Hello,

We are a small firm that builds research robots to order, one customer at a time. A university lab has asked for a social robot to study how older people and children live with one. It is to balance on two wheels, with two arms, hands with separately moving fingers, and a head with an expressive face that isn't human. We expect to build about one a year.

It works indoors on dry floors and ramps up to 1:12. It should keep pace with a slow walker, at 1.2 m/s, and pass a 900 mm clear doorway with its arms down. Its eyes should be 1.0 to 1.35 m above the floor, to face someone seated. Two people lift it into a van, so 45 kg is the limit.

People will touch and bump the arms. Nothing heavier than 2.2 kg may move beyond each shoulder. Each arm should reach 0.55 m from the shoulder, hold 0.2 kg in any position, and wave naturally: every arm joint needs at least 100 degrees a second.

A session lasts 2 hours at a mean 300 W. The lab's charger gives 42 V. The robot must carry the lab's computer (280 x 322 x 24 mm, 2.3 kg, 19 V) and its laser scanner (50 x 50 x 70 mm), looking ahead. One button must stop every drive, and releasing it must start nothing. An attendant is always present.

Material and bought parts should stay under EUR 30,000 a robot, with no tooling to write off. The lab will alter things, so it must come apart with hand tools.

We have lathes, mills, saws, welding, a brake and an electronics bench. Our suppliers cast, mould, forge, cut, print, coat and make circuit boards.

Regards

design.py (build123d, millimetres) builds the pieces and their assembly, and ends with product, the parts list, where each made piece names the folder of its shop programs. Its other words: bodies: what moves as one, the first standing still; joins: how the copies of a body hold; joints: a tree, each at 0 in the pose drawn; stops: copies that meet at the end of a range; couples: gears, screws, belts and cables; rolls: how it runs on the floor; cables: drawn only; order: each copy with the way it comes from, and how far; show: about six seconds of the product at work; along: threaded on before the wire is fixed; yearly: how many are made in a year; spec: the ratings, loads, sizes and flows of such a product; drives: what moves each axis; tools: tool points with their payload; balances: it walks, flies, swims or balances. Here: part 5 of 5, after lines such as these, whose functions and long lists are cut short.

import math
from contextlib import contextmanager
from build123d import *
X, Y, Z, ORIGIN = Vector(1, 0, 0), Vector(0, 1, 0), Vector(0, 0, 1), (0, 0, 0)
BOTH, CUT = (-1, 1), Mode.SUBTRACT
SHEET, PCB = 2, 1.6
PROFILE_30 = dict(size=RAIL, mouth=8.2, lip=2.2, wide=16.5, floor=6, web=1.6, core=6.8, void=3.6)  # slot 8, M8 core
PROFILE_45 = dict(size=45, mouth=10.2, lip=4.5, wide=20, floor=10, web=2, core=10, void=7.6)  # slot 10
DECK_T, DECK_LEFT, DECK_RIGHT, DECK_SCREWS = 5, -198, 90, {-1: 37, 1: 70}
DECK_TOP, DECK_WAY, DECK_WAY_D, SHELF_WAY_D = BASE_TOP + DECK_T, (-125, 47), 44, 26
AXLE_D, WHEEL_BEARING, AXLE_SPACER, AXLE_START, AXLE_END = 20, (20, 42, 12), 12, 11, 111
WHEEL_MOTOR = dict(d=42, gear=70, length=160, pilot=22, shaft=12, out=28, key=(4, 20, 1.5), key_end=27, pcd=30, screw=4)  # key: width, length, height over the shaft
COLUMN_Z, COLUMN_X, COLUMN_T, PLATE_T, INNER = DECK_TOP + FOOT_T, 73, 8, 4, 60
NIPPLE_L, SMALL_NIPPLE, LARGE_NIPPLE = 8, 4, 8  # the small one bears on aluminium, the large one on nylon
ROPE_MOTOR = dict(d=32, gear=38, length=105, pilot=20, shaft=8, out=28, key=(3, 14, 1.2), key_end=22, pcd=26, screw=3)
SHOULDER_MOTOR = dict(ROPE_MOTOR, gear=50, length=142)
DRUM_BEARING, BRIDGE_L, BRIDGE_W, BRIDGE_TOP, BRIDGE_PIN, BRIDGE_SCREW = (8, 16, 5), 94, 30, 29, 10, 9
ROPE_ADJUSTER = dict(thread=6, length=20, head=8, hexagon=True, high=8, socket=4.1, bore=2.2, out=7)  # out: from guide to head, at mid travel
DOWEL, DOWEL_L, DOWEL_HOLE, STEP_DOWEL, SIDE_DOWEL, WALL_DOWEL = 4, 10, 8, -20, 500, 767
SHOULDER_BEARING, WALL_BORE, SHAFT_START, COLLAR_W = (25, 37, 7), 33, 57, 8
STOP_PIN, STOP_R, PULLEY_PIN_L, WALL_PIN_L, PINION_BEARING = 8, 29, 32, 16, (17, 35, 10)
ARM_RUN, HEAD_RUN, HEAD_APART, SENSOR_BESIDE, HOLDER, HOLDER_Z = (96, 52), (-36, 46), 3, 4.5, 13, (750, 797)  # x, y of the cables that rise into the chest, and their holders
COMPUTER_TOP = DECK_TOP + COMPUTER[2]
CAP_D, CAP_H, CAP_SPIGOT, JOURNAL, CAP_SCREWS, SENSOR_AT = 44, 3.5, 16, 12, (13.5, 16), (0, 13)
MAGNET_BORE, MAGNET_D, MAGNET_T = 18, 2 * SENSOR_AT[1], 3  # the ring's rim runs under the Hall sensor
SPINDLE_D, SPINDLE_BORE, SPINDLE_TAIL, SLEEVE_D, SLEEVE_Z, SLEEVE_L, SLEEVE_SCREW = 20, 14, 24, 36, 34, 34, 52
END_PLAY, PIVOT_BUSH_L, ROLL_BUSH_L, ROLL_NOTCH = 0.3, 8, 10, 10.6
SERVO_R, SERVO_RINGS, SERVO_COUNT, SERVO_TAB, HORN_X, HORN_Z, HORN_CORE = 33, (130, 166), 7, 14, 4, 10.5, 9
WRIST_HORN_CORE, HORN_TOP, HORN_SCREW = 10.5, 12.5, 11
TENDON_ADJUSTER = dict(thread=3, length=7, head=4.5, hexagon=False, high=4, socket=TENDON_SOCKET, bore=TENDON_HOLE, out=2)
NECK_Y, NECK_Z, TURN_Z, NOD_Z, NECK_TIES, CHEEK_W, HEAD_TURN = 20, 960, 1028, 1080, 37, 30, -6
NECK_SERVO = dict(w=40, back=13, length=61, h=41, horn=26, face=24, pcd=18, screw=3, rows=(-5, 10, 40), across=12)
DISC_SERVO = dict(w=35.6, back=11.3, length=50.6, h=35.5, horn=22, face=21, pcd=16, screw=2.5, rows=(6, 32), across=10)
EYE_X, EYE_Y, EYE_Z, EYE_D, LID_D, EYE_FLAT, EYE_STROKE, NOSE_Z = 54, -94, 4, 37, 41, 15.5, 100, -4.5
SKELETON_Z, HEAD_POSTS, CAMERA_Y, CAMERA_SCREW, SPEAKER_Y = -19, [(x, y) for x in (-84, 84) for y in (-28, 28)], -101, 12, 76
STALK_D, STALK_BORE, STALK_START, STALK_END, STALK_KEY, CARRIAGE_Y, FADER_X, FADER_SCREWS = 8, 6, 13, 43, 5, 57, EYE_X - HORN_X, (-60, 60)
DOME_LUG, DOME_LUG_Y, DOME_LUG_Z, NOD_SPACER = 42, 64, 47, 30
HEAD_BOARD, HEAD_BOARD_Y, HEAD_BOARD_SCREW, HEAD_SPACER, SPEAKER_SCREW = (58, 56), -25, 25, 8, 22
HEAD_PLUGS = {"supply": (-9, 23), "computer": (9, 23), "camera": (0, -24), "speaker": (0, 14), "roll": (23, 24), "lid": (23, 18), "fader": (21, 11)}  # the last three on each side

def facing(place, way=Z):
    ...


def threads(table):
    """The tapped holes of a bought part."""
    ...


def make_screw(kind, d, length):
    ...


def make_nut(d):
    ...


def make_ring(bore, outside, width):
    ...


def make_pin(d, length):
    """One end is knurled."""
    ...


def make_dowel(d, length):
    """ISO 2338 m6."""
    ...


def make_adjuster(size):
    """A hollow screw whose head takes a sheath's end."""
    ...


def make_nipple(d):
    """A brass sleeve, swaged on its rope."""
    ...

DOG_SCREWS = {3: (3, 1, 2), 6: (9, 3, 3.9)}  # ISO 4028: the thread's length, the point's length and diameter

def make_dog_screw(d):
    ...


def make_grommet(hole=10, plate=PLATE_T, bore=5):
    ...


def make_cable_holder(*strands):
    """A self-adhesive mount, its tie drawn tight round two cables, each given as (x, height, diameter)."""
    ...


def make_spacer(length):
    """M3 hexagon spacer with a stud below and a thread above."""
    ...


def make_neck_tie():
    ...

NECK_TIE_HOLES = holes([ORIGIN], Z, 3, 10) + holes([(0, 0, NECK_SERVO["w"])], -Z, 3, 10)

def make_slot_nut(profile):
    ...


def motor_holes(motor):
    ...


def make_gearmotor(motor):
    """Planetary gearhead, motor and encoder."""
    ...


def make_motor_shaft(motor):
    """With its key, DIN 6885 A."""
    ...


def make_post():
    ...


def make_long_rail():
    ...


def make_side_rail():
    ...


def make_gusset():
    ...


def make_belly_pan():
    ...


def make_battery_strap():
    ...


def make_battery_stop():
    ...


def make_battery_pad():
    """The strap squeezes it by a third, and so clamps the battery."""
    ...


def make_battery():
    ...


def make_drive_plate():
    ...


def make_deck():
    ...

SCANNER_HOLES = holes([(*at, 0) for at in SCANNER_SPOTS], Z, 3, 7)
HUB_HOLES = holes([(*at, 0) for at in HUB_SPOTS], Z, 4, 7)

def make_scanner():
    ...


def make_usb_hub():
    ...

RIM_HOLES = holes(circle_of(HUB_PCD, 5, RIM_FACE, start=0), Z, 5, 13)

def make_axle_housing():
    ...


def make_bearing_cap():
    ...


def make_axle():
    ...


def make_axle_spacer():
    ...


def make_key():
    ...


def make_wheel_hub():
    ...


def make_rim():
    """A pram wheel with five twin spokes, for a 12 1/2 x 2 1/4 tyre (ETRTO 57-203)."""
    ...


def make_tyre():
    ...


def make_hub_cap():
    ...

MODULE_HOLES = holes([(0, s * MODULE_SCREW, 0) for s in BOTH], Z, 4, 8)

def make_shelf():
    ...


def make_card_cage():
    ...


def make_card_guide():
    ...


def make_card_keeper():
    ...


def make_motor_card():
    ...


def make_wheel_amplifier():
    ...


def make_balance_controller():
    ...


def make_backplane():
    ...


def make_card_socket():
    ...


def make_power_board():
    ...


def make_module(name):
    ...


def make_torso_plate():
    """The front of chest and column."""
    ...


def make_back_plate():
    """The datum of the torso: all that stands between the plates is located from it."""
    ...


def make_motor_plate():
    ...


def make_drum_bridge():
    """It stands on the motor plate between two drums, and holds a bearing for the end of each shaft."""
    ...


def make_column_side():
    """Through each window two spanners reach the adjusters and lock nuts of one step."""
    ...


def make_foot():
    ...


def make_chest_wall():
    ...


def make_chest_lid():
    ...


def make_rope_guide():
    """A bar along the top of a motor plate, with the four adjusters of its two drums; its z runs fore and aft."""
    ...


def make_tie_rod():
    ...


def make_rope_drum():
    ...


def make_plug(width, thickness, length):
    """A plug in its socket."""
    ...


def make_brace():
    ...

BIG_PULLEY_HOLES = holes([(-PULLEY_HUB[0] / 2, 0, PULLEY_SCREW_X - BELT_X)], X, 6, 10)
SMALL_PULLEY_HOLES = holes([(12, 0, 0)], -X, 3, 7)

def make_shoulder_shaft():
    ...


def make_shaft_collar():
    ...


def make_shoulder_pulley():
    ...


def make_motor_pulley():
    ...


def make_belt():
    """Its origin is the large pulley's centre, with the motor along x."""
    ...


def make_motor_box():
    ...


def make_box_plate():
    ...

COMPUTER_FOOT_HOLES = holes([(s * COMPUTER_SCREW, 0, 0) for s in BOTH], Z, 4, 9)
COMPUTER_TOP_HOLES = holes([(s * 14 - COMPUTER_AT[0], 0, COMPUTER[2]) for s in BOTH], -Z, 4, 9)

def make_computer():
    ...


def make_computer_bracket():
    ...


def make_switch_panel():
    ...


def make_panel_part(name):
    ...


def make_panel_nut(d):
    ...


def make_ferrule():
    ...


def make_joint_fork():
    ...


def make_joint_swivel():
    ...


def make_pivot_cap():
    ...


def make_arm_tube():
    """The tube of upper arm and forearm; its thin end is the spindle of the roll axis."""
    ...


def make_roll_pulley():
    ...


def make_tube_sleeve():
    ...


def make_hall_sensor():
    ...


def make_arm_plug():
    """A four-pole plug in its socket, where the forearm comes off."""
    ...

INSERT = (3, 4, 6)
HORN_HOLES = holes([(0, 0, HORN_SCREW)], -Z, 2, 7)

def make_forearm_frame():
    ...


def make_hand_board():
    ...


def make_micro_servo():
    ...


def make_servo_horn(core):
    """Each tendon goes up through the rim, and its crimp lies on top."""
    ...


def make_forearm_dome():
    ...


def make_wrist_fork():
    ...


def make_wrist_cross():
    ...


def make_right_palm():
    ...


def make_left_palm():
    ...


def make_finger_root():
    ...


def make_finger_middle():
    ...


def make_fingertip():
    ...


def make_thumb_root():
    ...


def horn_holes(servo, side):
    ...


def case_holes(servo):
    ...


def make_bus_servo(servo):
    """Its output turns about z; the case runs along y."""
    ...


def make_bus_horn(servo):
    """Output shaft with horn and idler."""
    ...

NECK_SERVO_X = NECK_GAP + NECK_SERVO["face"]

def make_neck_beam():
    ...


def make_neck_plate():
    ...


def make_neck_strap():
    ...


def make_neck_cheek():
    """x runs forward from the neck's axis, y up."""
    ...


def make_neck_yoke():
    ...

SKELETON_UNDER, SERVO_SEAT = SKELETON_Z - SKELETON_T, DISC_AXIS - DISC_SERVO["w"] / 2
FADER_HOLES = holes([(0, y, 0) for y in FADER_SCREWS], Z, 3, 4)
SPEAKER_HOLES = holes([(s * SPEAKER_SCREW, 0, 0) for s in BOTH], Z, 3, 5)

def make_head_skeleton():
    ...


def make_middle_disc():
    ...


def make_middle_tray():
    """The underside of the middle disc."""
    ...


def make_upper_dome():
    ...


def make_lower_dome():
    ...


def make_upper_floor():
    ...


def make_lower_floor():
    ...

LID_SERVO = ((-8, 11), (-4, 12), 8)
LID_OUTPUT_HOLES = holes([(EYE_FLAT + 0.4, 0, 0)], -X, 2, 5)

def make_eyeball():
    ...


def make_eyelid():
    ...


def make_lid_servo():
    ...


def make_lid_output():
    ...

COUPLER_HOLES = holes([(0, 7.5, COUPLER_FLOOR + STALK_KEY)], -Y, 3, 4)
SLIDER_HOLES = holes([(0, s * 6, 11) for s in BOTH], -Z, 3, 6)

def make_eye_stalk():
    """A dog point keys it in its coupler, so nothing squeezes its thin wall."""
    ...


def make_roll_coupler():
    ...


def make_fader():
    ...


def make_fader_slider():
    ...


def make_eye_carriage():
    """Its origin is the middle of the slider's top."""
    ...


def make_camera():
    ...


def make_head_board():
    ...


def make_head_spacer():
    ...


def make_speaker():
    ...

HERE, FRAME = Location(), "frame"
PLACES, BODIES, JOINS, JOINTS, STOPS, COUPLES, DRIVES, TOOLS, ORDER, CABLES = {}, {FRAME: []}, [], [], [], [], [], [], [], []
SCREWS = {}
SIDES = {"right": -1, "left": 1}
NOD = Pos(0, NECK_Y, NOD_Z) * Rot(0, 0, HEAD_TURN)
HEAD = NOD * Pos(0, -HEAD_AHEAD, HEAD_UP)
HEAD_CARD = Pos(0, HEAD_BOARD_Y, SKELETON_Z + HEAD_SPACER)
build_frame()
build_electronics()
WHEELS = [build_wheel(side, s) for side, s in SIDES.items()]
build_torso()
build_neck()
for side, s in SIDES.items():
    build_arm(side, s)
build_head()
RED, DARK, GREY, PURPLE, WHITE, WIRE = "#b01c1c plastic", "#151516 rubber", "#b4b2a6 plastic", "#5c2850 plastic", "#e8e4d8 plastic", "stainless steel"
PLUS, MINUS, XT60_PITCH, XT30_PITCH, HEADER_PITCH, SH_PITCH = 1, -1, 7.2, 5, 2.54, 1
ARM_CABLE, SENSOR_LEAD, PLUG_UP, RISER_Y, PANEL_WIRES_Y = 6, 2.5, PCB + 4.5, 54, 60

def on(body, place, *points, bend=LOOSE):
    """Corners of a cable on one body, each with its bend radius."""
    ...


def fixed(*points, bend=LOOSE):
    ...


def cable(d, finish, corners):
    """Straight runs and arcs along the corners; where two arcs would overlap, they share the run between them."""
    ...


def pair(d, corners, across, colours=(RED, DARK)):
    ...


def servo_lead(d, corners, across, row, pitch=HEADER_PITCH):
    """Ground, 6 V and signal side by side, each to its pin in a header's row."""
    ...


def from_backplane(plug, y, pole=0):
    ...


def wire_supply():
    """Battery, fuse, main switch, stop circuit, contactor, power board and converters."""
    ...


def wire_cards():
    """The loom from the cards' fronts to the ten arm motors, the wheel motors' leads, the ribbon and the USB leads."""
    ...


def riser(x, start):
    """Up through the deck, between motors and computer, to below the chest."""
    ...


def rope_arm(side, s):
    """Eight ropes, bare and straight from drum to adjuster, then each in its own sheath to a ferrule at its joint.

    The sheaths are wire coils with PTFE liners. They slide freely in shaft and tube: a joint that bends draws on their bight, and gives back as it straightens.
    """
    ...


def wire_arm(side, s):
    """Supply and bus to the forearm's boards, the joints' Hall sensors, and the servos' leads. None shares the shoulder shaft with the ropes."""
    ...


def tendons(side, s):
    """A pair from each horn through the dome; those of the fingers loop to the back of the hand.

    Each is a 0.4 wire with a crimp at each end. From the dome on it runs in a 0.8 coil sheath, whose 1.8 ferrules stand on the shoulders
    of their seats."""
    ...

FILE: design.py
def wire_head():
    """The servo bus from neck to brow, USB and supply to the head's board, and its leads."""
    back = NECK_Y + NECK_SERVO["back"]
    cable(3.5, DARK, riser(-121, from_backplane("neck", 46)) + fixed((-54, 40, 722), (-54, 40, 850), (-46, 40, 890), (-40, 62, 930), (-NECK_SERVO_X - 8, 62, NECK_Z), (-NECK_SERVO_X - 8, back, NECK_Z)))
    cable(2.5, RED, fixed((6 - NECK_SERVO_X, back, NECK_Z), (6 - NECK_SERVO_X, back + 22, NECK_Z), (NECK_SERVO_X - 6, back + 22, NECK_Z), (NECK_SERVO_X - 6, back, NECK_Z), bend=12))
    cable(2.5, RED, fixed((NECK_SERVO_X + 8, back, NECK_Z), (NECK_SERVO_X + 8, back + 36, NECK_Z)) + on("neck pitch", HERE, (8, back + 36, TURN_Z - 8), (8, back, TURN_Z - 8)))
    cable(2.5, RED, on("neck pitch", HERE, (-8, back, TURN_Z), (-8, back + 45, TURN_Z)) + on("nod", NOD, (-8, 65, -2), (-8, NECK_SERVO["w"] / 2, -2)))
    top, tail = NOD_SPACER - SKELETON_UNDER, DISC_SERVO["length"] - DISC_SERVO["back"]
    cable(2.5, RED, on("nod", HEAD, (0, 26, -top), (0, 26, -42), (0, DISC_SERVO["back"], -42)))
    cable(2.5, RED, on("nod", HEAD, (0, 40, -top), (0, 40, -10), (0, 47, 12), (0, 47, 36.5), (0, tail, 36.5)))

    def socket(name, s=1, height=22):
        x, y = HEAD_PLUGS[name]
        return on("nod", HEAD * HEAD_CARD, (s * x, y, height), (s * x, y, PCB))

    starts = {"supply": riser(-116, from_backplane("head", 46)), "computer": fixed((-80, 83, COMPUTER_TOP), (-80, 83, 730), (-74, 50, 726))}
    for s, (name, start) in zip(BOTH, starts.items()):
        x, y, up = s * HEAD_APART, HEAD_RUN[1], HEAD_RUN[0] + s * HEAD_APART
        chest = fixed((up - 12, y + 2 * s, 724), (up - 12, y, 750), (up, y, 780), (up, y, 900), (x, y, 932), (x, 70, 975), bend=15)
        cable(3, DARK, start + chest + on("nod", HEAD, (x, 105, -140), (x, 59.5, -100), (x, 58, -46), (x, 35, -40), (x, 35, 12)) + socket(name, height=26))
    cable(2.5, DARK, on("nod", HEAD, (0, CAMERA_Y + PCB, NOSE_Z), (0, -80, NOSE_Z), (0, -68, 10)) + socket("camera"))
    pair(1.2, on("nod", HEAD, (10, SPEAKER_Y, -4), (24, SPEAKER_Y, -4), (14, 30, 12)) + socket("speaker", height=26), Z)
    for side, s in SIDES.items():
        slide, roll = f"{side} eye slide", f"{side} eye roll"
        cable(2.5, GREY, on("nod", HEAD, (s * (FADER_X - 8), 77, -12), (s * 27, 77, -12), (s * 27, 24, -12), (s * 16, 12, 10)) + socket("fader", s))
        servo_lead(1, on(slide, HEAD, (s * 42, 69, EYE_Z + 6), (s * 42, 69, 16), (s * 34, 58, 16)) + on("nod", HEAD, (s * 26, 34, 12)) + socket("roll", s, 20), Y, facing(HEAD, X))
        lead = on(roll, HEAD * Pos(s * EYE_X, 0, EYE_Z), (0, EYE_Y + LID_SERVO[1][1], 0), (0, STALK_END + 2.5, 0), (0, STALK_END + 2.5, 12), bend=3.2)
        servo_lead(0.8, lead + on(slide, HEAD, (s * 38, 42, 16)) + on("nod", HEAD, (s * 24, 26, 15)) + socket("lid", s, 25), X, facing(HEAD, X), SH_PITCH)


wire_supply()
wire_cards()
wire_head()
for side, s in SIDES.items():
    rope_arm(side, s)
    wire_arm(side, s)
    tendons(side, s)


def made(material, finish, *names):
    return {name: {"folder": name.lower().replace(" ", "_"), "material": material, "finish": finish} for name in names}


def bought(name, finish, material, grams=None, table=(), **more):
    return {"bought": name, "finish": finish, "material": material, **({"grams": grams} if grams else {}), **({"threads": threads(table)} if table else {}), **more}


def thread(d, pitch, z0, z1, male=False):
    return {"male": male, "d": d, "pitch": pitch, "from": [0, 0, z0], "to": [0, 0, z1]}


STANDARDS = {"Button": "ISO7380 M", "Cap": "ISO4762 M", "Sunk": "ISO10642 M", "Set": "ISO4026 M", "Tapping": "TAPPING "}
WHEEL_UNIT = "DC motor 36 V 150 W, 42 mm, with gearhead 53:1 and encoder"
ROPE_UNIT = "DC motor 36 V 40 W, 32 mm, with gearhead 159:1 and encoder"
SHOULDER_UNIT = "DC motor 36 V 60 W, 32 mm, with gearhead 111:1 and encoder"
MICRO_UNIT, LID_UNIT, FADER_UNIT = "micro servo 6 V 0.33 N m, 270 degrees, metal gears", "sub-micro servo 6 V 0.08 N m, lead 250 with JST SH plug", "slide potentiometer 100 mm with motor 6 V"
NECK_UNIT, DISC_UNIT, PRAM_WHEEL = "bus servo 18 V 5.3 N m, 200:1", "bus servo 18 V 3.7 N m, 193:1", "pneumatic wheel 12 1/2 x 2 1/4"
ALUMINIUM, STEEL, BLACK, SILVER, CREAM = "aluminium 6061-T6", "steel C45", "#1b1c1e plastic", "#9b9fa3 paint", "#cfc69c plastic"


def copies(piece, shape):
    return [place * shape for place in PLACES[piece]]


if __name__ == "__main__":
    assembly = Compound(children=[
        *copies("Post", make_post()),  # Post
        *copies("Long rail", make_long_rail()),  # Long rail
        *copies("Slot nut 8", make_slot_nut(PROFILE_30)),  # Slot nut 8
        *copies("Gusset", make_gusset()),  # Gusset
        *copies("Side rail", make_side_rail()),  # Side rail
        *copies("Belly pan", make_belly_pan()),  # Belly pan
        *copies("Battery", make_battery()),  # Battery
        *copies("Battery pad", make_battery_pad()),  # Battery pad
        *copies("Battery strap", make_battery_strap()),  # Battery strap
        *copies("Battery stop", make_battery_stop()),  # Battery stop
        *copies("Nut M4", make_nut(4)),  # Nut M4
        *copies("Shelf", make_shelf()),  # Shelf
        *copies("Shelf grommet", make_grommet(SHELF_WAY_D, SHEET, 20)),  # Shelf grommet
        *copies("Card guide", make_card_guide()),  # Card guide
        *copies("Card cage", make_card_cage()),  # Card cage
        *copies("Spacer M3x25", make_spacer(25)),  # Spacer M3x25
        *copies("Nut M3", make_nut(3)),  # Nut M3
        *copies("Power board", make_power_board()),  # Power board
        *copies("Backplane", make_backplane()),  # Backplane
        *copies("Card socket", make_card_socket()),  # Card socket
        *copies("Converter 18 V", make_module("Converter 18 V")),  # Converter 18 V
        *copies("Converter 6 V", make_module("Converter 6 V")),  # Converter 6 V
        *copies("Inertial unit", make_module("Inertial unit")),  # Inertial unit
        *copies("Contactor", make_module("Contactor")),  # Contactor
        *copies("Main fuse", make_module("Main fuse")),  # Main fuse
        *copies("Converter logic", make_module("Converter logic")),  # Converter logic
        *copies("Motor card", make_motor_card()),  # Motor card
        *copies("Wheel amplifier", make_wheel_amplifier()),  # Wheel amplifier
        *copies("Balance controller", make_balance_controller()),  # Balance controller
        *copies("Card keeper", make_card_keeper()),  # Card keeper
        *copies("Drive plate", make_drive_plate()),  # Drive plate
        *copies("Axle housing", make_axle_housing()),  # Axle housing
        *copies("Wheel motor", make_gearmotor(WHEEL_MOTOR)),  # Wheel motor
        *copies("Wheel motor shaft", make_motor_shaft(WHEEL_MOTOR)),  # Wheel motor shaft
        *copies("Axle", make_axle()),  # Axle
        *copies("Bearing 6004 outer", make_ring(27.1, *WHEEL_BEARING[1:])),  # Bearing 6004 outer
        *copies("Bearing 6004 inner", make_ring(AXLE_D, 27, WHEEL_BEARING[2])),  # Bearing 6004 inner
        *copies("Axle spacer", make_axle_spacer()),  # Axle spacer
        *copies("Bearing cap", make_bearing_cap()),  # Bearing cap
        *copies("Key", make_key()),  # Key
        *copies("Rim", make_rim()),  # Rim
        *copies("Tyre", make_tyre()),  # Tyre
        *copies("Wheel hub", make_wheel_hub()),  # Wheel hub
        *copies("Axle washer", make_ring(8.4, 23, 4)),  # Axle washer
        *copies("Hub cap", make_hub_cap()),  # Hub cap
        *copies("Back plate", make_back_plate()),  # Back plate
        *copies("Torso plate", make_torso_plate()),  # Torso plate
        *copies("Dowel 4x10", make_dowel(DOWEL, DOWEL_L)),  # Dowel 4x10
        *copies("Arm cable holder", make_cable_holder((0, INNER - ARM_RUN[1], ARM_CABLE), (0, INNER - ARM_RUN[1] + SENSOR_BESIDE, SENSOR_LEAD))),  # Arm cable holder
        *copies("Head cable holder", make_cable_holder(*[(s * HEAD_APART, INNER - HEAD_RUN[1], 3) for s in BOTH])),  # Head cable holder
        *copies("Motor plate", make_motor_plate()),  # Motor plate
        *copies("Rope motor", make_gearmotor(ROPE_MOTOR)),  # Rope motor
        *copies("Rope motor shaft", make_motor_shaft(ROPE_MOTOR)),  # Rope motor shaft
        *copies("Rope drum", make_rope_drum()),  # Rope drum
        *copies("Small nipple", make_nipple(SMALL_NIPPLE)),  # Small nipple
        *copies("Drum bridge", make_drum_bridge()),  # Drum bridge
        *copies("Bearing 688 outer", make_ring(10.7, *DRUM_BEARING[1:])),  # Bearing 688 outer
        *copies("Bearing 688 inner", make_ring(DRUM_BEARING[0], 10.6, DRUM_BEARING[2])),  # Bearing 688 inner
        *copies("Column side", make_column_side()),  # Column side
        *copies("Rope guide", make_rope_guide()),  # Rope guide
        *copies("Rope adjuster", make_adjuster(ROPE_ADJUSTER)),  # Rope adjuster
        *copies("Nut M6", make_nut(6)),  # Nut M6
        *copies("Tie rod", make_tie_rod()),  # Tie rod
        *copies("Chest wall", make_chest_wall()),  # Chest wall
        *copies("Dowel 8x16", make_dowel(STOP_PIN, WALL_PIN_L)),  # Dowel 8x16
        *copies("Bearing 6805 outer", make_ring(28.9, *SHOULDER_BEARING[1:])),  # Bearing 6805 outer
        *copies("Bearing 6805 inner", make_ring(SHOULDER_BEARING[0], 28.8, SHOULDER_BEARING[2])),  # Bearing 6805 inner
        *copies("Grommet", make_grommet()),  # Grommet
        *copies("Brace", make_brace()),  # Brace
        *copies("Motor box", make_motor_box()),  # Motor box
        *copies("Shoulder motor", make_gearmotor(SHOULDER_MOTOR)),  # Shoulder motor
        *copies("Shoulder motor shaft", make_motor_shaft(SHOULDER_MOTOR)),  # Shoulder motor shaft
        *copies("Motor pulley", make_motor_pulley()),  # Motor pulley
        *copies("Bearing 6003 outer", make_ring(22.9, *PINION_BEARING[1:])),  # Bearing 6003 outer
        *copies("Bearing 6003 inner", make_ring(PINION_BEARING[0], 22.8, PINION_BEARING[2])),  # Bearing 6003 inner
        *copies("Box plate", make_box_plate()),  # Box plate
        *copies("Shoulder pulley", make_shoulder_pulley()),  # Shoulder pulley
        *copies("Dowel 8x32", make_dowel(STOP_PIN, PULLEY_PIN_L)),  # Dowel 8x32
        *copies("Belt", make_belt()),  # Belt
        *copies("Shaft collar", make_shaft_collar()),  # Shaft collar
        *copies("Shoulder shaft", make_shoulder_shaft()),  # Shoulder shaft
        *copies("Dog screw", make_dog_screw(6)),  # Dog screw
        *copies("Small dog screw", make_dog_screw(3)),  # Small dog screw
        *copies("Switch panel", make_switch_panel()),  # Switch panel
        *copies("Stop button", make_panel_part("Stop button")),  # Stop button
        *copies("Panel nut M22", make_panel_nut(22)),  # Panel nut M22
        *copies("Main switch", make_panel_part("Main switch")),  # Main switch
        *copies("Panel nut M12", make_panel_nut(12)),  # Panel nut M12
        *copies("Charger socket", make_panel_part("Charger socket")),  # Charger socket
        *copies("Foot", make_foot()),  # Foot
        *copies("Deck", make_deck()),  # Deck
        *copies("Deck grommet", make_grommet(DECK_WAY_D, DECK_T, 38)),  # Deck grommet
        *copies("Laser scanner", make_scanner()),  # Laser scanner
        *copies("USB hub", make_usb_hub()),  # USB hub
        *copies("Computer", make_computer()),  # Computer
        *copies("Computer bracket", make_computer_bracket()),  # Computer bracket
        *copies("Motor plug", make_plug(18, 8, 40)),  # Motor plug
        *copies("Supply plug", make_plug(14, 8, 20)),  # Supply plug
        *copies("Chest lid", make_chest_lid()),  # Chest lid
        *copies("Neck beam", make_neck_beam()),  # Neck beam
        *copies("Slot nut 10", make_slot_nut(PROFILE_45)),  # Slot nut 10
        *copies("Neck plate", make_neck_plate()),  # Neck plate
        *copies("Neck servo", make_bus_servo(NECK_SERVO)),  # Neck servo
        *copies("Neck servo horn", make_bus_horn(NECK_SERVO)),  # Neck servo horn
        *copies("Neck cheek", make_neck_cheek()),  # Neck cheek
        *copies("Neck strap", make_neck_strap()),  # Neck strap
        *copies("Neck tie", make_neck_tie()),  # Neck tie
        *copies("Neck yoke", make_neck_yoke()),  # Neck yoke
        *copies("Joint fork", make_joint_fork()),  # Joint fork
        *copies("Sheath ferrule", make_ferrule()),  # Sheath ferrule
        *copies("Joint swivel", make_joint_swivel()),  # Joint swivel
        *copies("Pivot bush", make_ring(JOURNAL, JOURNAL + 2.05, PIVOT_BUSH_L)),  # Pivot bush
        *copies("Large nipple", make_nipple(LARGE_NIPPLE)),  # Large nipple
        *copies("Magnet ring", make_ring(MAGNET_BORE, MAGNET_D, MAGNET_T)),  # Magnet ring
        *copies("Roll bush", make_ring(SPINDLE_D, SPINDLE_D + 3.05, ROLL_BUSH_L)),  # Roll bush
        *copies("Arm tube", make_arm_tube()),  # Arm tube
        *copies("Roll pulley", make_roll_pulley()),  # Roll pulley
        *copies("Tube sleeve", make_tube_sleeve()),  # Tube sleeve
        *copies("Pivot cap", make_pivot_cap()),  # Pivot cap
        *copies("Hall sensor", make_hall_sensor()),  # Hall sensor
        *copies("Forearm frame", make_forearm_frame()),  # Forearm frame
        *copies("Insert M3", make_ring(*INSERT)),  # Insert M3
        *copies("Micro servo", make_micro_servo()),  # Micro servo
        *copies("Wrist horn", make_servo_horn(WRIST_HORN_CORE)),  # Wrist horn
        *copies("Servo horn", make_servo_horn(HORN_CORE)),  # Servo horn
        *copies("Hand board", make_hand_board()),  # Hand board
        *copies("Spacer M3x12", make_spacer(12)),  # Spacer M3x12
        *copies("Forearm dome", make_forearm_dome()),  # Forearm dome
        *copies("Tendon adjuster", make_adjuster(TENDON_ADJUSTER)),  # Tendon adjuster
        *copies("Wrist fork", make_wrist_fork()),  # Wrist fork
        *copies("Wrist cross", make_wrist_cross()),  # Wrist cross
        *copies("Pin 3x12", make_pin(3, 12)),  # Pin 3x12
        *copies("Right palm", make_right_palm()),  # Right palm
        *copies("Finger root", make_finger_root()),  # Finger root
        *copies("Finger middle", make_finger_middle()),  # Finger middle
        *copies("Pin 3x18", make_pin(3, 18)),  # Pin 3x18
        *copies("Fingertip", make_fingertip()),  # Fingertip
        *copies("Thumb root", make_thumb_root()),  # Thumb root
        *copies("Pin 3x66", make_pin(3, 66)),  # Pin 3x66
        *copies("Pin 3x30", make_pin(3, 30)),  # Pin 3x30
        *copies("Arm plug", make_arm_plug()),  # Arm plug
        *copies("Left palm", make_left_palm()),  # Left palm
        *copies("Head skeleton", make_head_skeleton()),  # Head skeleton
        *copies("Fader", make_fader()),  # Fader
        *copies("Fader slider", make_fader_slider()),  # Fader slider
        *copies("Head spacer", make_head_spacer()),  # Head spacer
        *copies("Head board", make_head_board()),  # Head board
        *copies("Speaker", make_speaker()),  # Speaker
        *copies("Eye carriage", make_eye_carriage()),  # Eye carriage
        *copies("Roll coupler", make_roll_coupler()),  # Roll coupler
        *copies("Spacer M3x30", make_spacer(30)),  # Spacer M3x30
        *copies("Middle disc", make_middle_disc()),  # Middle disc
        *copies("Camera", make_camera()),  # Camera
        *copies("Disc servo", make_bus_servo(DISC_SERVO)),  # Disc servo
        *copies("Disc servo horn", make_bus_horn(DISC_SERVO)),  # Disc servo horn
        *copies("Middle tray", make_middle_tray()),  # Middle tray

        *copies("Eyeball", make_eyeball()),  # Eyeball
        *copies("Lid servo", make_lid_servo()),  # Lid servo
        *copies("Lid servo output", make_lid_output()),  # Lid servo output
        *copies("Eyelid", make_eyelid()),  # Eyelid
        *copies("Pin 2x8", make_pin(2, 8)),  # Pin 2x8
        *copies("Eye stalk", make_eye_stalk()),  # Eye stalk
        *copies("Lower floor", make_lower_floor()),  # Lower floor
        *copies("Lower dome", make_lower_dome()),  # Lower dome
        *copies("Upper floor", make_upper_floor()),  # Upper floor
        *copies("Upper dome", make_upper_dome()),  # Upper dome
        *copies("Button screw M2.5x8", make_screw("Button", 2.5, 8)),  # Button screw M2.5x8
        *copies("Button screw M2.5x10", make_screw("Button", 2.5, 10)),  # Button screw M2.5x10
        *copies("Button screw M3x6", make_screw("Button", 3, 6)),  # Button screw M3x6
        *copies("Button screw M3x8", make_screw("Button", 3, 8)),  # Button screw M3x8
        *copies("Button screw M3x10", make_screw("Button", 3, 10)),  # Button screw M3x10
        *copies("Button screw M3x12", make_screw("Button", 3, 12)),  # Button screw M3x12
        *copies("Button screw M3x35", make_screw("Button", 3, 35)),  # Button screw M3x35
        *copies("Button screw M4x8", make_screw("Button", 4, 8)),  # Button screw M4x8
        *copies("Button screw M4x10", make_screw("Button", 4, 10)),  # Button screw M4x10
        *copies("Button screw M4x12", make_screw("Button", 4, 12)),  # Button screw M4x12
        *copies("Button screw M4x14", make_screw("Button", 4, 14)),  # Button screw M4x14
        *copies("Button screw M4x16", make_screw("Button", 4, 16)),  # Button screw M4x16
        *copies("Button screw M5x10", make_screw("Button", 5, 10)),  # Button screw M5x10
        *copies("Button screw M5x16", make_screw("Button", 5, 16)),  # Button screw M5x16
        *copies("Button screw M6x10", make_screw("Button", 6, 10)),  # Button screw M6x10
        *copies("Button screw M6x12", make_screw("Button", 6, 12)),  # Button screw M6x12
        *copies("Button screw M6x14", make_screw("Button", 6, 14)),  # Button screw M6x14
        *copies("Button screw M6x16", make_screw("Button", 6, 16)),  # Button screw M6x16
        *copies("Button screw M8x20", make_screw("Button", 8, 20)),  # Button screw M8x20
        *copies("Cap screw M2x6", make_screw("Cap", 2, 6)),  # Cap screw M2x6
        *copies("Cap screw M3x8", make_screw("Cap", 3, 8)),  # Cap screw M3x8
        *copies("Cap screw M4x12", make_screw("Cap", 4, 12)),  # Cap screw M4x12
        *copies("Cap screw M4x30", make_screw("Cap", 4, 30)),  # Cap screw M4x30
        *copies("Cap screw M5x25", make_screw("Cap", 5, 25)),  # Cap screw M5x25
        *copies("Set screw M3x5", make_screw("Set", 3, 5)),  # Set screw M3x5
        *copies("Set screw M4x5", make_screw("Set", 4, 5)),  # Set screw M4x5
        *copies("Sunk screw M3x6", make_screw("Sunk", 3, 6)),  # Sunk screw M3x6
        *copies("Sunk screw M3x8", make_screw("Sunk", 3, 8)),  # Sunk screw M3x8
        *copies("Sunk screw M3x10", make_screw("Sunk", 3, 10)),  # Sunk screw M3x10
        *copies("Sunk screw M4x12", make_screw("Sunk", 4, 12)),  # Sunk screw M4x12
        *copies("Tapping screw 2.2x6.5", make_screw("Tapping", 2.2, 6.5)),  # Tapping screw 2.2x6.5
        *copies("Tapping screw 2.9x9.5", make_screw("Tapping", 2.9, 9.5)),  # Tapping screw 2.9x9.5
        *copies("Tapping screw 2.9x13", make_screw("Tapping", 2.9, 13)),  # Tapping screw 2.9x13
    ])

product = {
    "name": "Two-wheel balancing social robot",
    "yearly": 1,
    "pieces": {
        **made("aluminium 6063-T6", "aluminium", "Post", "Long rail", "Side rail", "Neck beam", "Eye stalk"),
        **made("aluminium 5052-H32", "aluminium", "Belly pan", "Battery strap", "Battery stop", "Shelf", "Card cage", "Card keeper", "Computer bracket", "Switch panel", "Neck plate", "Neck strap",
               "Neck cheek", "Neck yoke", "Head skeleton"),
        **made(ALUMINIUM, "aluminium", "Drive plate", "Deck", "Axle housing", "Bearing cap", "Axle spacer", "Wheel hub", "Torso plate", "Back plate", "Motor plate", "Column side", "Foot", "Chest wall",
               "Chest lid", "Tie rod", "Rope guide", "Drum bridge", "Rope drum", "Brace", "Shoulder shaft", "Shaft collar", "Motor box", "Box plate", "Arm tube", "Roll pulley", "Wrist fork", "Wrist cross"),
        **made(ALUMINIUM, "#1b1c1e paint", "Pivot cap"),
        **made(STEEL, "blackened steel", "Axle"),
        **made("PA12", BLACK, "Joint fork", "Joint swivel", "Tube sleeve", "Forearm frame", "Eye carriage"),
        **made("PA12", "white plastic", "Card guide", "Forearm dome"),
        "Eyeball": {"folder": "eyeball", "material": "PA12", "finish": "white plastic", "inside": BLACK},
        **made("PA12", SILVER, "Middle disc", "Middle tray", "Upper dome", "Lower dome", "Upper floor", "Lower floor"),
        **made("PA12", "#54505a paint", "Eyelid"),
        **made("resin", CREAM, "Right palm", "Left palm", "Finger root", "Finger middle", "Fingertip", "Thumb root"),
        **made("FR4", "#1f6b40 plastic", "Motor card", "Wheel amplifier", "Balance controller", "Backplane", "Power board", "Hand board", "Head board"),
        **{piece: {"bought": f"{STANDARDS[kind]}{d}x{length}", "finish": "stainless steel"} for piece, (kind, d, length) in SCREWS.items()},
        "Button screw M5x10": {"bought": "ISO7380 M5x10", "finish": "blackened steel"},
        **{f"Nut M{d}": {"bought": f"{standard} M{d}", "finish": "stainless steel"} for d, standard in ((3, "ISO4032"), (4, "ISO4032"), (6, "ISO4035"))},
        **{f"Dowel {size}": {"bought": f"ISO2338 {size}", "finish": "steel"} for size in ("4x10", "8x16", "8x32")},
        **{f"Pin {size}": bought(f"hinge pin {size}, knurled at one end", "stainless steel", "stainless steel") for size in ("2x8", "3x12", "3x18", "3x30", "3x66")},
        **{f"Bearing {size} {ring}": {"bought": f"BEARING {size}"} for size in (688, 6003, 6004, 6805) for ring in ("outer", "inner")},
        **{f"Spacer M3x{n}": bought(f"hexagon spacer M3 x {n}, male-female", "zinc steel", "steel", threads=[thread(3, 0.5, 0, -6, True), thread(3, 0.5, n, n - 8)]) for n in (12, 25, 30)},
        **{f"Slot nut {n}": bought(f"T-slot nut M6, slot {n}", "zinc steel", "steel", threads=[thread(6, 1, -1, -p["lip"] - 5)]) for n, p in ((8, PROFILE_30), (10, PROFILE_45))},
        **{f"Panel nut M{d}": bought(f"panel nut M{d} x 1", "zinc steel", "steel", threads=[thread(d, 1, 0, 3)]) for d in (12, 22)},
        "Insert M3": bought("knurled heat-set insert M3 x 6", "brass", "brass", threads=[thread(3, 0.5, 0, 6)]),
        "Neck tie": bought("hexagon spacer M3 x 40", "aluminium", "aluminium", table=NECK_TIE_HOLES),
        "Head spacer": bought("hexagon spacer M3 x 8", "zinc steel", "steel", threads=[thread(3, 0.5, 0, HEAD_SPACER)]),
        "Rope adjuster": bought("Bowden cable adjuster M6 x 20 with hexagon 8, for 4 mm sheath", "zinc steel", "steel", threads=[thread(6, 1, 0, -ROPE_ADJUSTER["length"], True)]),
        "Tendon adjuster": bought("miniature Bowden cable adjuster M3, with locking patch", "blackened steel", "steel", threads=[thread(3, 0.5, 0, -TENDON_ADJUSTER["length"], True)]),
        "Sheath ferrule": bought("ferrule 6 x 8 for 4 mm Bowden sheath", "brass", "brass"),
        **{piece: bought(f"swage nipple {d} x {NIPPLE_L} for 1.6 mm braided rope, 800 N", "brass", "brass") for piece, d in (("Small nipple", SMALL_NIPPLE), ("Large nipple", LARGE_NIPPLE))},
        "Gusset": bought("die-cast corner bracket 28 x 28, slot 8", "aluminium", "aluminium"),
        "Key": bought("parallel key DIN 6885 A 6 x 6 x 18", "steel", "steel"),
        "Axle washer": bought("thick washer DIN 6340 M8", "zinc steel", "steel"),
        "Rim": bought(PRAM_WHEEL, "#aeb4ba paint", "PA6-GF30", 480, RIM_HOLES),
        "Tyre": bought(PRAM_WHEEL, "#232426 rubber", "rubber", 520),
        "Hub cap": bought("wheel's centre cap 34", "#aeb4ba paint", "PP"),
        "Wheel motor": bought(WHEEL_UNIT, "black paint", "steel", 900, motor_holes(WHEEL_MOTOR)),
        "Wheel motor shaft": bought(WHEEL_UNIT, "steel", "steel", 30),
        "Rope motor": bought(ROPE_UNIT, "black paint", "steel", 370, motor_holes(ROPE_MOTOR)),
        "Rope motor shaft": bought(ROPE_UNIT, "steel", "steel", 13),
        "Shoulder motor": bought(SHOULDER_UNIT, "black paint", "steel", 480, motor_holes(SHOULDER_MOTOR)),
        "Shoulder motor shaft": bought(SHOULDER_UNIT, "steel", "steel", 13),
        "Shoulder pulley": bought("timing pulley AT5, 48 teeth, ordered with bore 25 and two holes 8 H7", "#77754e paint", "aluminium", table=BIG_PULLEY_HOLES),
        "Motor pulley": bought("timing pulley AT5, 16 teeth, flanged, ordered with hub 17 k6 and bore 8 with keyway", "aluminium", "aluminium", table=SMALL_PULLEY_HOLES),
        "Belt": bought("timing belt 16 AT5 390, high-power type", "#8a8452 rubber", "rubber", 21),
        "Dog screw": bought("dog point set screw ISO 4028 M6 x 12, 45H", "blackened steel", "steel", threads=[thread(6, 1, 0, -DOG_SCREWS[6][0], True)]),
        "Small dog screw": bought("dog point set screw ISO 4028 M3 x 4, 45H", "blackened steel", "steel", threads=[thread(3, 0.5, 0, -DOG_SCREWS[3][0], True)]),
        "Pivot bush": bought("polymer plain bearing 12 x 14 x 8", "#d8c878 plastic", "PA6"),
        "Roll bush": bought("polymer plain bearing 20 x 23 x 10", "#d8c878 plastic", "PA6"),
        "Magnet ring": bought(f"magnet ring {MAGNET_BORE} x {MAGNET_D} x {MAGNET_T}, NdFeB N42, two poles, diametric", "dark grey plastic", "magnet NdFeB", 6),
        "Hall sensor": bought("absolute off-axis Hall angle sensor 3 to 5.5 V, 30 to 90 mT, ratiometric, 6 mm", BLACK, "PBT-GF30", 2),
        "Arm plug": bought("pluggable terminal block, 4 poles at 5 mm, 16 A", "#4fb57c plastic", "PA6", 9),
        "Motor plug": bought("wire-to-wire plug and socket, 6 poles, 5 A", "#d8dad6 plastic", "PA6", 6),
        "Supply plug": bought("battery plug, 2 poles, 15 A", "#c8201c plastic", "PA6", 3),
        "Grommet": bought("snap grommet 5 x 10 for 4 mm plate", "black rubber", "rubber"),
        "Shelf grommet": bought("snap grommet 20 x 26 for 2 mm plate", "black rubber", "rubber"),
        "Deck grommet": bought("snap grommet 38 x 44 for 5 mm plate", "black rubber", "rubber"),
        "Arm cable holder": bought("self-adhesive tie mount 13 x 13 with cable tie 2.5", "white plastic", "PA6"),
        "Head cable holder": bought("self-adhesive stand-off tie mount 13 x 13 with cable tie 2.5", "white plastic", "PA6"),
        "Battery pad": bought("firm EPDM foam tape 25 x 3", "black rubber", "foam"),
        "Micro servo": bought(MICRO_UNIT, "#1c1618 plastic", "PA6", 16),
        "Servo horn": bought(MICRO_UNIT, "white plastic", "PA6", 1, HORN_HOLES),
        "Wrist horn": bought(MICRO_UNIT, "white plastic", "PA6", 1, HORN_HOLES),
        "Roll coupler": bought(MICRO_UNIT, "aluminium", "aluminium", 4, COUPLER_HOLES),
        "Lid servo": bought(LID_UNIT, BLACK, "PA6", 4),
        "Lid servo output": bought(LID_UNIT, "white plastic", "PA6", 0.3, LID_OUTPUT_HOLES),
        "Fader": bought(FADER_UNIT, "zinc steel", "steel", 58, FADER_HOLES),
        "Fader slider": bought(FADER_UNIT, BLACK, "PA6", 3, SLIDER_HOLES),
        "Neck servo": bought(NECK_UNIT, "#26282a plastic", "PA6-GF30", 112, case_holes(NECK_SERVO)),
        "Neck servo horn": bought(NECK_UNIT, "aluminium", "aluminium", 14, horn_holes(NECK_SERVO, 1) + horn_holes(NECK_SERVO, -1)),
        "Disc servo": bought(DISC_UNIT, "#26282a plastic", "PA6-GF30", 64, case_holes(DISC_SERVO)),
        "Disc servo horn": bought(DISC_UNIT, "aluminium", "aluminium", 9, horn_holes(DISC_SERVO, 1) + horn_holes(DISC_SERVO, -1)),
        "Camera": bought("USB camera module 5 V 1 W with microphone", "black plastic", "FR4", 10),
        "Speaker": bought("loudspeaker 32 mm 8 ohm 2 W", "black paint", "steel", 28, SPEAKER_HOLES),
        "Battery": bought("lithium battery 10S 42 V 20 Ah with protection, lead from its 10k thermistor, and two side leads fused at 15 A", "#1d2026 plastic", "ABS", 5000),
        "Computer": bought("flat computer 19 V 65 W with fan", "#1b1c1e plastic", "ABS", 2300, COMPUTER_FOOT_HOLES + COMPUTER_TOP_HOLES),
        "Laser scanner": bought("laser scanner 5 V 2.5 W, 240 degrees", "black plastic", "PC", 160, SCANNER_HOLES),
        "USB hub": bought("self-powered USB hub 5 V 2 A, 4 ports", "black plastic", "ABS", 50, HUB_HOLES),
        "Card socket": bought("card-edge socket, 2 x 10 at 3.96, 5 A a contact", "black plastic", "PBT-GF30", 6),
        "Converter 18 V": bought("DC converter 42 V to 18 V 200 W, with enable input", "aluminium", "aluminium", 260, MODULE_HOLES),
        "Converter 6 V": bought("DC converter 42 V to 6 V 200 W, with enable input", "aluminium", "aluminium", 260, MODULE_HOLES),
        "Converter logic": bought("DC converter 42 V to 19 V and 5 V 120 W", "aluminium", "aluminium", 260, MODULE_HOLES),
        "Inertial unit": bought("inertial sensor 5 V 0.4 W", "#d9661f plastic", "ABS", 50, MODULE_HOLES),
        "Contactor": bought("DC contactor 60 V 50 A, coil 42 V, with auxiliary contact", "black plastic", "PBT-GF30", 160, MODULE_HOLES),
        "Main fuse": bought("fuse block 58 V with three separate fuses: 40 A, 7.5 A and 5 A", "black plastic", "PBT-GF30", 60, MODULE_HOLES),
        "Stop button": bought("emergency stop switch 22 mm, latching, 60 V 3 A", "#c8201c plastic", "PA6", 45, threads=[thread(22, 1, 0, -10, True)]),
        "Main switch": bought("toggle switch 48 V 40 A", "chrome", "brass", 30, threads=[thread(12, 1, 0, -10, True)]),
        "Charger socket": bought("charging socket 48 V 5 A", "#2a3aa0 plastic", "PA6", 12, threads=[thread(12, 1, 0, -10, True)]),
    },
    "bodies": BODIES,
    "joins": JOINS,
    "joints": JOINTS,
    "stops": STOPS,
    "couples": COUPLES,
    "drives": DRIVES,
    "tools": TOOLS,
    "balances": True,
    "rolls": {"along": [0, -1, 0], "wheels": WHEELS},
    #   Battery, 42 V full and 36 V nominal, 20 Ah > 40 A fuse > main switch > contactor; > 5 A fuse > charger socket
    #   Main switch > 7.5 A fuse > logic converter; > stop button > the contactor's coil > its transistor on the backplane;
    #     > standby, 2 A time-lag fuse, which bears the inrush into the cards' 611 uF > backplane > each card's own 5 V for processor and encoder
    #   The stop button also takes RUN from every card. The balance controller then holds RUN low, and so the contactor open, until the computer asks for a start.
    #   At a start the backplane first charges the drive rail's 3300 uF through 22 ohm (1.9 A, 0.2 s), and closes the contactor only at 92% of the battery's voltage.
    #   RUN also enables both servo converters, through the contactor's auxiliary contact: the stop button cuts every drive even if the main contact has welded.
    #   The balance controller measures the battery (standby), the drive rail and the pack's thermistor. At 35 V or 50 C it warns; at 33 V or 55 C it lowers the arms
    #     and asks for its prop, with some ten minutes left before the pack's protection opens at 30 V. It won't start under 35 V, or on a rail that hasn't fallen or doesn't rise.
    #   42 V drives, 30 A fuse: contactor > power board, whose chopper burns braking energy above 44 V > backplane > 2 wheel amplifiers (10 A fuse, for 8.7 A peak)
    #     and 10 motor cards (2.5 A fuse; each measures its current, and limits it to the 2.1 A peak)
    #   18 V, 11 A: power board, 5 A fuse > converter > backplane, 7.5 A fuse > neck cable > 4 neck servos and 2 disc servos
    #   6 V, 33 A: power board, 7.5 A fuse > converter > backplane, 15 A fuses > 2 arm cables (1.5 mm2) > 4 hand boards > 28 servos, 11.2 A an arm at stall;
    #     5 A fuse > head board > 2 faders, 2 roll and 2 lid servos, speaker
    #   19 V, 4 A and 5 V, 8 A, which the stop button leaves on: logic converter > computer with its fan; > backplane > inertial unit; > USB hub (0.75 mm2) > scanner, 0.5 A
    #   Three RS-485 lines from the balance controller: backplane > wheel amplifiers and inertial unit; ribbon > motor cards; backplane > hand boards, head board and bus servos
    #   Each motor's encoder runs in its motor's lead. The shoulders' Hall sensors go to the swing cards, the elbows' to the hand boards.
    #   The other eight cards' Hall inputs stay free: pitch and both rolls find their zero at power-up, on an end stop and at low current, and keep it through a stop.
    #   From the computer: USB > hub > scanner and balance controller; USB and sound > head board > camera and speaker.
    #   No axis has a brake: with the drives cut, the arms sink against their gearheads, and the robot needs a prop or a tether.
    "cables": CABLES,
    "order": ORDER,
    "show": [
        {"move": {"roll": 200, "neck turn": 35, "right pitch": 25, "left pitch": 15, "right eyelid": 40, "left eyelid": 40}, "seconds": 1.2},
        {"move": {"right pitch": 95, "right swing": -30, "right elbow": 15, "right arm roll": 20, "right forearm roll": 70, "neck turn": -25, "nod": -12, "right eyelid": -10, "left eyelid": -10,
                  **{f"right {digit} {k}": -28 for digit in ("index", "middle", "ring") for k in (1, 2, 3)}, "right thumb 2": -30}, "seconds": 1.3},
        {"move": {"right arm roll": -25, "right wrist bend": 30, "right wrist tilt": -40, "jaw": 8, "left swing": -25, "left arm roll": -25, "left elbow": -35, "left forearm roll": -60}, "seconds": 0.8},
        {"move": {"right arm roll": 20, "right wrist bend": -25, "neck turn": 6, "neck pitch": -12, "nod": 8, "brow": -8, "right eye slide": 70, "left eye slide": 70,
                  "right eyelid": -35, "left eyelid": -35, "right eye roll": 20, "left eye roll": -20, "left wrist bend": -30, "left wrist tilt": 25, "left thumb 1": 45,
                  **{f"left {digit} {k}": -45 for digit in ("index", "middle", "ring") for k in (1, 2, 3)}}, "seconds": 1.2},
        {"move": {"roll": 0, **{d["joint"]: 0 for d in DRIVES if "wheel" not in d["joint"]}}, "seconds": 1.5},
    ],
    "spec": {"grams": 40000, "volts": 42, "watts": 300, "run_hours": 2},
}
